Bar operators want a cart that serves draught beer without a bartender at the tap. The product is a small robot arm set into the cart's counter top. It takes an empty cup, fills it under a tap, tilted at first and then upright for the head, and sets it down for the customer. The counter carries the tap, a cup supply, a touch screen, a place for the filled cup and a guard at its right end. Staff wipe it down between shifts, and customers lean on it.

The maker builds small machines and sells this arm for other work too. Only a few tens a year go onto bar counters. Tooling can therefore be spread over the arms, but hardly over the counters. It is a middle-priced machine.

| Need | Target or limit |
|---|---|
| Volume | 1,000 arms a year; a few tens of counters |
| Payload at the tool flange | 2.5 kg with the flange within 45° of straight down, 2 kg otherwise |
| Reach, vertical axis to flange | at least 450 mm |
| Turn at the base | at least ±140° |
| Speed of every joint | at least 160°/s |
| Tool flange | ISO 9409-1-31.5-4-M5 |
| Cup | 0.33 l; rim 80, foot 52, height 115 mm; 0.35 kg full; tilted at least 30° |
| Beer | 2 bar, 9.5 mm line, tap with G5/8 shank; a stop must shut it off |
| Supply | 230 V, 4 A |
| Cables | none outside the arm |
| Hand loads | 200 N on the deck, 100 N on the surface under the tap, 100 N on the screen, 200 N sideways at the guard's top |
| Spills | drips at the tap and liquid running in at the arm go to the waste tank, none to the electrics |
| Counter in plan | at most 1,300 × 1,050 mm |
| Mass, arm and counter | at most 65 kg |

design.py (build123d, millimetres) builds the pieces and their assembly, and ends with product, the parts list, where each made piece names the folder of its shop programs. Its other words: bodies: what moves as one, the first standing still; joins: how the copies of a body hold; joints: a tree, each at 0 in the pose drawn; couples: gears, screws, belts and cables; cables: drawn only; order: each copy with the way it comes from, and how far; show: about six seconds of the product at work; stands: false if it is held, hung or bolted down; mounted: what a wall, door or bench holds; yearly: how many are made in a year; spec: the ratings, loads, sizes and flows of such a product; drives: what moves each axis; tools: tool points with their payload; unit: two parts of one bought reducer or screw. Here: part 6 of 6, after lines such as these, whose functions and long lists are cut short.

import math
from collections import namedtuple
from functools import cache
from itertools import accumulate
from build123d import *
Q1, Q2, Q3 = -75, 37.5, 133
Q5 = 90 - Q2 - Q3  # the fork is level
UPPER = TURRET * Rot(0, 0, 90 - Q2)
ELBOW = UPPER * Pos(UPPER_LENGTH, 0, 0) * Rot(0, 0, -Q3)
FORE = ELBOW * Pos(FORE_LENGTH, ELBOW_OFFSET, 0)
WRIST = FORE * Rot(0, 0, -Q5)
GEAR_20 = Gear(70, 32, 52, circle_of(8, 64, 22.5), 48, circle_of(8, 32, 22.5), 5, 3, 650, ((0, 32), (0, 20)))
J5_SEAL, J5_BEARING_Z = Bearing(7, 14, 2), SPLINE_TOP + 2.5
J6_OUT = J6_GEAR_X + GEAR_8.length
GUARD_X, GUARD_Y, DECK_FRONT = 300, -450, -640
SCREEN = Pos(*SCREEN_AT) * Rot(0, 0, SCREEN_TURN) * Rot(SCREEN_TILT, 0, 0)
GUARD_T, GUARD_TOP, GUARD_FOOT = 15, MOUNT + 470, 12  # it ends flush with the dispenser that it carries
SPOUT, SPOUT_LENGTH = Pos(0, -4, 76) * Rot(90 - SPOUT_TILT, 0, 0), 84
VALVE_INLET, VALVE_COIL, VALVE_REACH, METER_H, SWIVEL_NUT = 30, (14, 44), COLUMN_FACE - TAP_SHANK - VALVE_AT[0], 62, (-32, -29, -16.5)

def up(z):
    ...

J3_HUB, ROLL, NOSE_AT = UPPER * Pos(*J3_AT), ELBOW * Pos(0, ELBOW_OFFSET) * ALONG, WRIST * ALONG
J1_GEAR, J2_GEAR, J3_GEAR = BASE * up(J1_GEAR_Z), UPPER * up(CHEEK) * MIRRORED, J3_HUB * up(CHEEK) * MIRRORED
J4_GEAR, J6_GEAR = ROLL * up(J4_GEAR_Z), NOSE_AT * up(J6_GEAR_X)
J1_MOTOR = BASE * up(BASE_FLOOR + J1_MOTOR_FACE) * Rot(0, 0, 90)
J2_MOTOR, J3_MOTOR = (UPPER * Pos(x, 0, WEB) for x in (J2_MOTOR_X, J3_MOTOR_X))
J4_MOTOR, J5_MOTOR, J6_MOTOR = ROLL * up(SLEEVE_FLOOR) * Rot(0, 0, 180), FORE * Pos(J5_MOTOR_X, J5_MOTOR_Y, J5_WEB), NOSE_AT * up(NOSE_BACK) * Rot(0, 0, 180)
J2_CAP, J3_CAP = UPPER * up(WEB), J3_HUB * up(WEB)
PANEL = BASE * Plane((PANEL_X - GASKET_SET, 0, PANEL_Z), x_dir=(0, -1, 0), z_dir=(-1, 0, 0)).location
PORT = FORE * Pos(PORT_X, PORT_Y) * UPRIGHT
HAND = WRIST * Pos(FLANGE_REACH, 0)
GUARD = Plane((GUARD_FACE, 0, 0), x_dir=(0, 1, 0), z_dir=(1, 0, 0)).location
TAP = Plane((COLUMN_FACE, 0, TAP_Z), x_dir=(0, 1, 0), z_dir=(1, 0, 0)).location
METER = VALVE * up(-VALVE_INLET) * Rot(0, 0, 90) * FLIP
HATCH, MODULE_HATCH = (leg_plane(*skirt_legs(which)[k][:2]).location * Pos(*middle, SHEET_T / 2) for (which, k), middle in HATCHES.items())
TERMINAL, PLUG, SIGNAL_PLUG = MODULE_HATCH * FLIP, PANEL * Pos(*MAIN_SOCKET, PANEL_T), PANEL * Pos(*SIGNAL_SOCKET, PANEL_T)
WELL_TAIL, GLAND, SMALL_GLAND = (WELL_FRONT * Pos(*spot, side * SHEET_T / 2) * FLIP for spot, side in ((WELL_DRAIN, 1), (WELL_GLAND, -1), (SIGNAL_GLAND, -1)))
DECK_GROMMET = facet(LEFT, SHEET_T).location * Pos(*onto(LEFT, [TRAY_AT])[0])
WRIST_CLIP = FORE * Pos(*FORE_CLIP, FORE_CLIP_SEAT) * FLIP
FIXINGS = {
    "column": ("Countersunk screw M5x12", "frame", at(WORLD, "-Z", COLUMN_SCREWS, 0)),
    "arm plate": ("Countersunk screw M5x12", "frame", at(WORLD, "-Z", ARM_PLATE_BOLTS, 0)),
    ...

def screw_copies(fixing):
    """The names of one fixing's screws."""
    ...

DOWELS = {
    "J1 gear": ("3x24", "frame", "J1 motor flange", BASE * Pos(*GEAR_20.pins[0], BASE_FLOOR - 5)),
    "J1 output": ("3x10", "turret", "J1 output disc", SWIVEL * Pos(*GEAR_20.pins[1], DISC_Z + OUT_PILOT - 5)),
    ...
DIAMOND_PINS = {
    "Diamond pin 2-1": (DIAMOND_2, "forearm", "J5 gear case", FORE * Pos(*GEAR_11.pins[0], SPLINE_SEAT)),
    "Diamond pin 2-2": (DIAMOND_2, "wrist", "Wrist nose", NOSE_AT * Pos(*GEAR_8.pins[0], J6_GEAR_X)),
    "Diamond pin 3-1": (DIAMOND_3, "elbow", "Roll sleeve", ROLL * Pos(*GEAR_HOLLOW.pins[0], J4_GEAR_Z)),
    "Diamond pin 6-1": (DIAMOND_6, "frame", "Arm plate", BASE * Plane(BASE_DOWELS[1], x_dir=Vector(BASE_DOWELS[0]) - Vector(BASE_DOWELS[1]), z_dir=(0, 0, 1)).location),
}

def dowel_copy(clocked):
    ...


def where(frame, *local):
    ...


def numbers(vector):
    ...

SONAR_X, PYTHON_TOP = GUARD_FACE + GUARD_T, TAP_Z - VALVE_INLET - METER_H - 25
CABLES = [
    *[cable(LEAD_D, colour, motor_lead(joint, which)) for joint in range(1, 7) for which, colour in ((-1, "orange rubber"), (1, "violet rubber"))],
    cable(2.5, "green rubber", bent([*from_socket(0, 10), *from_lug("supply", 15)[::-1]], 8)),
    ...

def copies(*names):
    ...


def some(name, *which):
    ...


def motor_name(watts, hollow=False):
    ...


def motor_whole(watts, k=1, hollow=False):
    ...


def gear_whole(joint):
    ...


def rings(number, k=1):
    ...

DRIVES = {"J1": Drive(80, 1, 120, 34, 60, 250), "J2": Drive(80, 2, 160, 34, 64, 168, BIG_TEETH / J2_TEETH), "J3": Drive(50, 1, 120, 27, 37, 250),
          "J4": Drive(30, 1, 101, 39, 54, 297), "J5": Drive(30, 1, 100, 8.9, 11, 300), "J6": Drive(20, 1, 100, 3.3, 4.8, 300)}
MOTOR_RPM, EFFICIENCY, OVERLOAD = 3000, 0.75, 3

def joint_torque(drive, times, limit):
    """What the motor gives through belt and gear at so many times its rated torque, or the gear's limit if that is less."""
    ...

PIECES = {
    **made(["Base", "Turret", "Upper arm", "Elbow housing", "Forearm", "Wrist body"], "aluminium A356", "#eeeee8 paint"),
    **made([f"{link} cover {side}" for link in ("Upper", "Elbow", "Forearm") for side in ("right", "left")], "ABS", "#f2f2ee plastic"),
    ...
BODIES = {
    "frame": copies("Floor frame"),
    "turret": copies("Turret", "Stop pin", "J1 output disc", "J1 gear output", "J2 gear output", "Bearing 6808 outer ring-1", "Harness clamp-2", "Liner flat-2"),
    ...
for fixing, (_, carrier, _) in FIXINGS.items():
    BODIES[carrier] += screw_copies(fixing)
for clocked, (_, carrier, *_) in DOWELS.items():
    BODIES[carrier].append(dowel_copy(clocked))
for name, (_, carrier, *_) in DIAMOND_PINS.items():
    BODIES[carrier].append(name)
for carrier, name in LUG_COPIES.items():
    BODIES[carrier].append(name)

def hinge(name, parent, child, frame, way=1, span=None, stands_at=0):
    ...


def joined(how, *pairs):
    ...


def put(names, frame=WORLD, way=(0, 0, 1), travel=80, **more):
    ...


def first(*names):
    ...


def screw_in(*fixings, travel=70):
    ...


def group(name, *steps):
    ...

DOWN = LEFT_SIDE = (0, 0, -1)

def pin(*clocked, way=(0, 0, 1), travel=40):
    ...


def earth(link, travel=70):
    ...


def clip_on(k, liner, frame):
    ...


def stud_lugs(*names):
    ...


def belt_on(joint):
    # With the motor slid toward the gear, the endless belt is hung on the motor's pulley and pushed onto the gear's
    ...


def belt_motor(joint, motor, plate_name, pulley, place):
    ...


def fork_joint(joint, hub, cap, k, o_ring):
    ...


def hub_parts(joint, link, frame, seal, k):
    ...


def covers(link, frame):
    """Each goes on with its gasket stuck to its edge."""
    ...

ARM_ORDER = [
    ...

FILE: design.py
    group("elbow", first("Elbow housing"), put("Oval plate", ELBOW, (0, 1, 0)), *hub_parts("J3", "elbow", ELBOW, "O-ring 47x1", 2), put("@J4 drive", ROLL, travel=200), *screw_in("J4 gear"),
          put("O-ring 45x1", ROLL), put("@roll shaft", ROLL, travel=150), *screw_in("J4 output"),
          *clip_on(2, "Liner small", ELBOW), *screw_in("elbow clip"),
          group("forearm", first("Forearm"), put("Cable bush", ROLL, DOWN, 30), *pin("J5 case"), *earth("forearm")),
          put("@forearm", ROLL), *screw_in("forearm", travel=180), put(some("Arch plug", 1, 2, 3, 4), ROLL, travel=30), *belt_motor("J5", motor_whole(30), "J5 motor plate", "Pulley 24", J5_MOTOR)[:2],
          group("ports", first("Port plate"), put(["User socket-2", *some("Air fitting", 5, 6, 7, 8)], PORT), put("Socket cap-2", PORT)), put("@ports", PORT), *screw_in("port plate"),
          group("wrist", first("Wrist body"), *pin("nose"), put(rings(6805), WRIST, LEFT_SIDE), put(rings(6808, 3), WRIST)), put("@wrist", FORE, (1, 0, 0), 110),
          group("J5 case", first("J5 gear case"), put("Diamond pin 2-1", FORE, travel=40), put("J5 gear housing", FORE)), put("@J5 case", FORE), *screw_in("J5 case"),
          put("J5 gear output", FORE), put("J5 clamp ring", FORE), *screw_in("J5 output", travel=90), put("Wrist shim", FORE, LEFT_SIDE), put("Wrist trunnion", FORE, LEFT_SIDE), *screw_in("J5 trunnion"),
          group("J5 input", first("J5 input cap"), put("O-ring 40x1", FORE, DOWN, 20), put(rings(695), FORE, DOWN, 30), put("J5 shaft seal", FORE, DOWN, 30),
                group("J5 shaft", first("J5 input shaft"), put("J5 wave generator", FORE, DOWN, 30), put(rings(683), FORE, DOWN, 30)), put("@J5 shaft", FORE, DOWN, 40), put("Input pulley 24", FORE), *screw_in("J5 input pulley")),
          put("@J5 input", FORE), *screw_in("J5 gear"), belt_on("J5"), *screw_in("J5 motor plate"),
          group("J6 drive", first("Wrist nose"), put("Diamond pin 2-2", NOSE_AT, travel=40), *earth("wrist"), put(motor_whole(20), NOSE_AT, DOWN), *screw_in("J6 motor"), put("J6 wave generator", NOSE_AT), *screw_in("J6 cam"), put("O-ring 27x1", NOSE_AT),
                put(gear_whole("J6"), NOSE_AT), *screw_in("J6 gear", travel=100),
                group("tool flange", first("Tool flange"), *pin("fork")), put("@tool flange", NOSE_AT), *pin("J6 output"), *screw_in("J6 output")),
          put("@J6 drive", NOSE_AT, travel=110), *screw_in("nose"),
          group("wrist clip", first("Wrist clip"), put("Wrist liner", WRIST_CLIP, (1, 0, 0), 20)), put("@wrist clip", FORE, LEFT_SIDE), *screw_in("wrist clip"), *covers("Elbow", ELBOW), *covers("Forearm", FORE)),
    put("@elbow", ELBOW, (0, 1, 0), 140), *fork_joint("J3", J3_HUB, J3_CAP, 2, "O-ring 42x1"),
    *belt_motor("J2", motor_whole(80, 2), "Motor plate-1", "Pulley 27", J2_MOTOR), *belt_motor("J3", motor_whole(50), "Motor plate-2", "Pulley 30", J3_MOTOR),
    *earth("upper arm"), *clip_on(1, "Liner large", UPPER), *screw_in("upper clip"), *covers("Upper", UPPER),
    group("connectors", first("Connector plate"), put(["Motor socket", "Signal socket", "User socket-1", "Earth stud", *some("Air fitting", 1, 2, 3, 4)], PANEL), put("Socket nut", PANEL, DOWN), put("Socket cap-1", PANEL),
          *stud_lugs("supply", "links"), put(some("Board spacer", 1, 2), PANEL, DOWN), put("Backup board", PANEL, DOWN), *screw_in("board"), put("Battery box", PANEL), *screw_in("battery")),
    put("Plate gasket", PANEL), put("@connectors", PANEL), *screw_in("connector plate"),
]
FRONT_RIBS = ["Screen rib", "Middle rib", "Platform rib", "Right rib"]
ORDER = [
    group("deck", first("Floor frame"),
          group("rear skirt", first("Skirt rear"), put(some("Clinch nut M4", 1, 2, 3, 4), HATCH, DOWN, 20), put("Counter stud", HATCH, travel=20)), group("left skirt", first("Skirt left"), put(some("Clinch nut M4", 5, 6, 7, 8), MODULE_HATCH, DOWN, 20)),
          put("Arm plate", travel=200), *screw_in("arm plate"), put("Well wall", travel=200), put("Well drain", WELL_TAIL, DOWN, 20), put("Well floor", travel=200),
          put("Hip rib", travel=200), put("@left skirt", travel=200), put("Skirt right", travel=200), put("@rear skirt", travel=200), put("Guard plate", way=(1, 0, 0)),
          put(["Cable gland", "Signal gland"], GLAND, travel=20), put(["Gland nut", "Signal gland nut"], GLAND, DOWN, 20),
          group("left panel", first("Deck left"), put("Left rib", way=DOWN)), put("@left panel", travel=200),
          group("stand", first("Screen stand"), put("Screen plate", SCREEN)), group("right panel", first("Deck right"), put(FRONT_RIBS, way=DOWN), put("@stand")), put("@right panel", travel=200),
          *pin("foot", travel=200), put("Diamond pin 6", travel=200), *stud_lugs("counter"), put("Cap carrier"),
          group("column", first("Column"), put("Column foot", way=DOWN), put("Column grommet", way=(1, 0, 0))), put("@column", travel=200), *screw_in("column"),
          put("Touch screen", SCREEN), *screw_in("screen", travel=160)),
    {"put": ["@deck"]},
    group("arm", *ARM_ORDER), put("@arm", travel=220),  # its foot is bedded in sealant
    *[{"put": [name], "path": [[0, 0, 190], numbers(Vector(place.position.X, place.position.Y * 3))]} for name, place in zip(screw_copies("foot"), FIXINGS["foot"][2])],
    *[{"put": [f"Deck cap {half}-1"], "path": [[0, 0, 15], [0, side * 200, 0]]} for half, side in (("front", -1), ("rear", 1))],
    *stud_lugs("bond"), {"put": copies("Motor plug", "Plug nut"), "path": [[0, 10.5, 0], [50, 0, 2.5], [0, 8, 0], [0, 0, 5], [0, 100, 0]]}, put("Signal plug", PANEL), put("Service hatch", HATCH), *screw_in("hatch"),
    group("module", first("Module hatch"), put("Terminal box", TERMINAL), *screw_in("terminal box")), put("@module", MODULE_HATCH), *screw_in("module hatch"),
    put("Column backing", travel=340), put(["Tap body", "Tap handle"], TAP), {"put": ["Tap nut-1"], "path": [[-30, 0, 0], [0, 0, 90]]},
    group("valve", first("Beer valve", "Valve nut"), put("Flow meter", way=DOWN)), {"put": ["@valve"], "path": [[-14, 0, 0], [0, 0, 170]]}, put("Column cap"), *screw_in("column cap"),
    group("tray", first("Drip tray"), put("Tray drain", way=DOWN), put("Tray bracket", way=DOWN), put("Drain nut", way=DOWN)),
    put("Deck grommet", DECK_GROMMET, travel=20), {"put": ["@tray"], "path": [[0, 0, 70], [120, 0, 0]]}, *screw_in("bracket", travel=30), put("Drip grid"),
    group("platform", first("Platform"), put("Platform sensor")), put("@platform"),
    put("Skirt grommet", GUARD), put("Guard", GUARD), put("Guard clamp", GUARD), *screw_in("guard"), put("Cup sensor", GUARD), put("Sensor nut", GUARD, DOWN, 20),
    put("Dispenser housing", GUARD, DOWN, 60), *screw_in("dispenser"), put(some("Nut M5", 1, 2, 3, 4), GUARD, DOWN, 20), put("Cup dropper", way=DOWN, travel=70), *screw_in("dropper"),
    put("Cup hook", GUARD, DOWN, 60), *screw_in("cup hook"), put(some("Nut M5", 5, 6), GUARD, DOWN, 20), put("Cup stack", travel=150),
    put("Cup fork", NOSE_AT, travel=30), *screw_in("fork", travel=40), put("Cup", travel=125), put("Beer", travel=125), put("Foam", travel=50),
]

HOME = (Q1, Q2, Q3, 0, Q5, 0)
TAUGHT = {
    "beside the spout": ((-79, 45.7, 119, 0, -74.7, 0), 0.5),
    "under the spout": ((-90, 49, 112, 0, -71, 0), 0.5),
    "cup tilted for the pour": ((-90, 45.5, 112.5, 0, -68, -35), 0.7),
    "cup upright for the head": ((-90, 49, 112, 0, -71, 0), 1.2),
    "clear of the tap": ((-75, 41, 127, 0, -78, 0), 0.5),
    "raised to the customer": ((-25, 36, 55, 0, -1, 0), 1.2),
    "over the platform": ((-16, 41, 111, -31, -65.5, 14), 0.9),
    "on the platform": ((-16, 49.8, 110.3, -29.3, -72.5, 9.5), 0.5),
    "lifted": ((-20, 30, 115, 0, -55, 0), 0.5),
    "home": (HOME, 0.9),
}

product = {
    "name": "Six-axis beer pouring robot arm on its bar counter",
    "yearly": 1000,  # arms of this model; the counter's pieces are cut and folded without tools, since few arms go onto bars
    "pieces": PIECES,
    "bodies": BODIES,
    "joins": [
        # TIG stitch welds; those on top are ground flush and the deck's edges broken, and its open seams are then filled with food-grade sealant. The well's seams are welded tight
        *joined("weld", *[(f"Skirt {side}", "Floor frame") for side in ("left", "right", "rear")], ("Deck left", "Skirt left"), ("Deck right", "Skirt right"), ("Cap carrier", "Skirt rear"), ("Column foot", "Column"),
                ("Guard plate", "Skirt right"), ("Guard plate", "Floor frame"), *[(piece, "Hip rib") for piece in ("Floor frame", "Deck left", "Deck right", "Left rib", "Screen rib")],
                *[(piece, "Well wall") for piece in ("Floor frame", "Deck left", "Deck right", "Cap carrier")], ("Left rib", "Deck left"), *[(rib, "Deck right") for rib in FRONT_RIBS],
                ("Screen plate", "Screen stand"), ("Screen stand", "Deck right"), ("Tray drain", "Drip tray"),
                *[(piece, "Well floor") for piece in ("Well wall", "Skirt rear", "Arm plate")], ("Well drain", "Well wall")),
        # MS polymer on the deck, cut to lift the caps when the arm is changed; acrylic tape under the oval plate; contact cement under the buffers;
        # retaining compound round the pipe, and in the J4 motor's socket, which it seals
        *joined("glue", ("Deck cap front", "Cap carrier"), ("Deck cap rear", "Cap carrier"), ("Platform", "Deck right"), ("Platform sensor", "Platform"), ("Oval plate", "Elbow housing"),
                *[(f"{link} gasket-{k}", f"{link} cover {side}") for link in ("Upper", "Elbow", "Forearm") for k, side in ((1, "right"), (2, "left"))],
                ("Stop buffer-1", "Base"), ("Stop buffer-2", "Base"), ("Cable pipe", "Roll shaft"), ("J4 wave generator", "Hollow motor 30 W rotor")),
        *joined("press", ("Bearing 6808 outer ring-1", "Turret"), ("Bearing 6808 outer ring-2", "Elbow housing"), ("Bearing 6808 outer ring-3", "Wrist body"), ("Bearing 6805 outer ring", "Wrist body"),
                *[(f"Bearing {number} {part} ring-{k}", seat_in) for number in (6800, 688) for k in (1, 2) for part, seat_in in (("outer", f"J{k + 1} input cap"), ("inner", f"Input shaft-{k}"))],
                ("Bearing 695 outer ring", "J5 input cap"), ("J5 shaft seal", "J5 input cap"), ("J4 hub seal", "Roll shaft"),
                *[(piece, "J5 input shaft") for piece in ("Bearing 695 inner ring", "Bearing 683 inner ring", "J5 wave generator")],
                *[(f"Shaft seal-{k}", f"J{k + 1} input cap") for k in (1, 2)], *[(dowel_copy(clocked), piece) for clocked, (_, _, piece, _) in DOWELS.items()],
                *[(name, piece) for name, (_, _, piece, _) in DIAMOND_PINS.items()], *[(plug, "Forearm") for plug in some("Arch plug", 1, 2, 3, 4)],
                ("Cable bush", "Forearm"), ("V-ring", "Base"), ("Gauge plug", "Base"), ("Counter stud", "Skirt rear"), *[(f"Socket cap-{k}", f"User socket-{k}") for k in (1, 2)], *[(f"Clinch nut M4-{k}", "Skirt rear" if k <= 4 else "Skirt left") for k in range(1, 9)]),
        *joined("clamp", ("Harness clamp-1", "Liner flat-1"), ("Harness clamp-2", "Liner flat-2"), ("Harness clip-1", "Liner large"), ("Harness clip-2", "Liner small"), ("Wrist clip", "Wrist liner")),
        *joined("snap", ("Column grommet", "Column"), ("Skirt grommet", "Skirt right"), ("Deck grommet", "Deck left")),
        *joined("rests", ("Drip grid", "Drip tray"), ("Cup stack", "Cup dropper"), ("Cup", "Cup fork"), ("Beer", "Cup"), ("Foam", "Beer")),
    ],
    "joints": [
        # The arm's own ranges; on the counter, the controller's zones also keep it off the deck and the fittings,
        # and its safety-rated limits hold it to a speed and force that injure no one it touches
        hinge("J1", "frame", "turret", J1_GEAR * up(GEAR_20.length - 8), 1, (-160, 160), Q1),
        hinge("J2", "turret", "upper arm", UPPER, -1, (-120, 120), Q2),
        hinge("J3", "upper arm", "elbow", ELBOW, -1, (19, 160), Q3),
        hinge("J4", "elbow", "forearm", J4_GEAR * up(10), 1, (-160, 160)),
        hinge("J5", "forearm", "wrist", FORE, -1, (-120, 120), Q5),
        hinge("J6", "wrist", "hand", NOSE_AT * up(J6_OUT), 1, (-360, 360)),
        hinge("J1 rotor", "frame", "J1 rotor", J1_MOTOR),
        hinge("J2 input", "upper arm", "J2 input", J2_CAP, -1), hinge("J2 rotor", "upper arm", "J2 rotor", J2_MOTOR, -1),
        hinge("J3 input", "upper arm", "J3 input", J3_CAP, -1), hinge("J3 rotor", "upper arm", "J3 rotor", J3_MOTOR, -1),
        hinge("J4 rotor", "elbow", "J4 rotor", J4_MOTOR),
        hinge("J5 input", "forearm", "J5 input", FORE * up(J5_BEARING_Z), -1), hinge("J5 rotor", "forearm", "J5 rotor", J5_MOTOR, -1),
        hinge("J6 rotor", "wrist", "J6 rotor", J6_MOTOR),
    ],
    "couples": [
        *[{"follows": f"{joint} {shaft}", "drive": joint, "ratio": way * DRIVES[joint].ratio, "between": copies(f"{joint} wave generator", f"{joint} gear output"), "unit": True}
          for joint, shaft, way in (("J1", "rotor", -1), ("J2", "input", 1), ("J3", "input", -1), ("J4", "rotor", 1), ("J5", "input", -1), ("J6", "rotor", -1))],
        *[{"follows": f"{joint} rotor", "drive": f"{joint} input", "ratio": DRIVES[joint].belt, "between": [f"Pulley {motor}", f"Input pulley {gear}"], "belt": f"{joint} belt-1"}
          for joint, motor, gear in (("J2", "27-1", "30-1"), ("J3", "30-1", "30-2"), ("J5", "24-1", "24-1"))],
    ],
    "drives": [{"joint": joint, "by": [f"{motor_name(drive.watts, joint == 'J4')} {part}-{drive.copy}" for part in ("stator", "rotor")], "rated": joint_torque(drive, 1, drive.steady), "peak": joint_torque(drive, OVERLOAD, drive.peak),
                "speed": drive.speed, "brake": True} for joint, drive in DRIVES.items()],
    "tools": [{"on": "Tool flange-1", "at": numbers(HAND.position), "payload_kg": 2.5}],  # with the flange within 45 degrees of straight down; 2 kg otherwise
    # The controller stands in the cart on 230 V, 4 A, behind a fuse and a 30 mA residual current device. Its two cables run apart, each through a gland:
    #   the orange power cable to the motor socket (6 x 6 cores and the earth on 37 poles, 3.2 mm apart; its screen on the shell), and the violet signal cable to the signal socket.
    # 200 V three-phase, from one servo amplifier a joint. Each is limited to the current that gives its gear's peak torque, or to three times its motor's rated one:
    #   J1 0.8 A (2.1 at most), J2 0.8 A (1.51), J3 0.5 A (1.29), J4 0.4 A (1.2), J5 0.4 A (0.61), J6 0.3 A (0.3).
    #   Orange leads, 6 x 0.14 mm2, every core insulated for 300 V, motor socket to each motor: U, V, W, the frame's earth, and the brake's pair.
    # Earth: a green wire from the motor socket to the lowest terminal on the stud's inner end. From the terminal over it a 0.75 mm2 wire in the harness's middle runs from lug to lug
    #   on turret, upper arm, elbow, forearm and wrist (0.1 ohm to the last, 0.08 with its motor's earth core); from the stud's outer end a third wire goes to the counter's stud in the rear skirt.
    # 24 V, 1.2 A, from the controller's brake relay: six spring brakes of 0.2 A, in the orange leads.
    # 5 V, 0.6 A, and the RS-485 bus, from the controller: +5 V, ground, SD+, SD- and the screen on the signal socket's 5 poles; violet 4 mm lead from there to the backup board.
    # 3.6 V, 5.2 Ah, from the battery box: red lead to the backup board. At 0.3 mA it keeps the turn counts for two years without mains; the encoders report a low cell.
    #   Violet 3 mm leads, 3 screened pairs, board to each encoder: 5 V, bus and battery.
    # For a user's tool, unused and capped at both ends: a grey cable of 9 cores (30 V, 1.5 A) and four blue air tubes, connector plate to port plate.
    # 24 V twice, 2 A each, in the grey 6 mm cable to the I/O module: one pair from the cart's supply for the module and its inputs (flow meter, platform sensor, cup sensor,
    #   the dropper's cycle switch), and one from behind the controller's contactors for its outputs (beer valve and cup dropper, 0.35 A each); a black cable to each of these.
    # Ethernet from the cart's switch, in the two yellow cables: to the I/O module, and to the screen, which it also powers (48 V, 6 W).
    # The cart's stop button and door switch break two channels at the controller: its contactors take the 200 V off the amplifiers and the 24 V off the module's outputs,
    #   so the brakes close and the beer valve shuts.
    "cables": CABLES,
    "order": ORDER,
    "show": [{"move": {f"J{k + 1}": round(angle - HOME[k], 1) for k, angle in enumerate(pose)}, "seconds": seconds} for pose, seconds in TAUGHT.values()],
    "stands": False,
    "mounted": ["Floor frame-1"],
    "spec": {
        "grams": 15000 + 42000,
        "volts": 200,
        "watts": 300,
        "loads": [{"on": "Tool flange-1", "newtons": 25}, {"on": "Drip grid-1", "newtons": 100}, {"on": "Deck right-1", "newtons": 200}, {"on": "Touch screen-1", "newtons": 100},  # the payload, and a hand that leans
                  {"on": "Guard-1", "newtons": 200, "way": [-1, 0, 0], "at": [SONAR_X, (DECK_FRONT + GUARD_Y) / 2, GUARD_TOP - 20]}],
        # From the keg's line through meter and valve to the tap, whose lever stays open
        "flows": [{"of": "beer", "bar": 2, "in": numbers(where(METER, 0, 0, METER_H - 2)), "out": numbers(where(TAP * SPOUT, 0, 0, SPOUT_LENGTH - 2)), "bore": 6}],
        "mates": [["Tool flange-1", "PCD 31.5"]],
    },
}
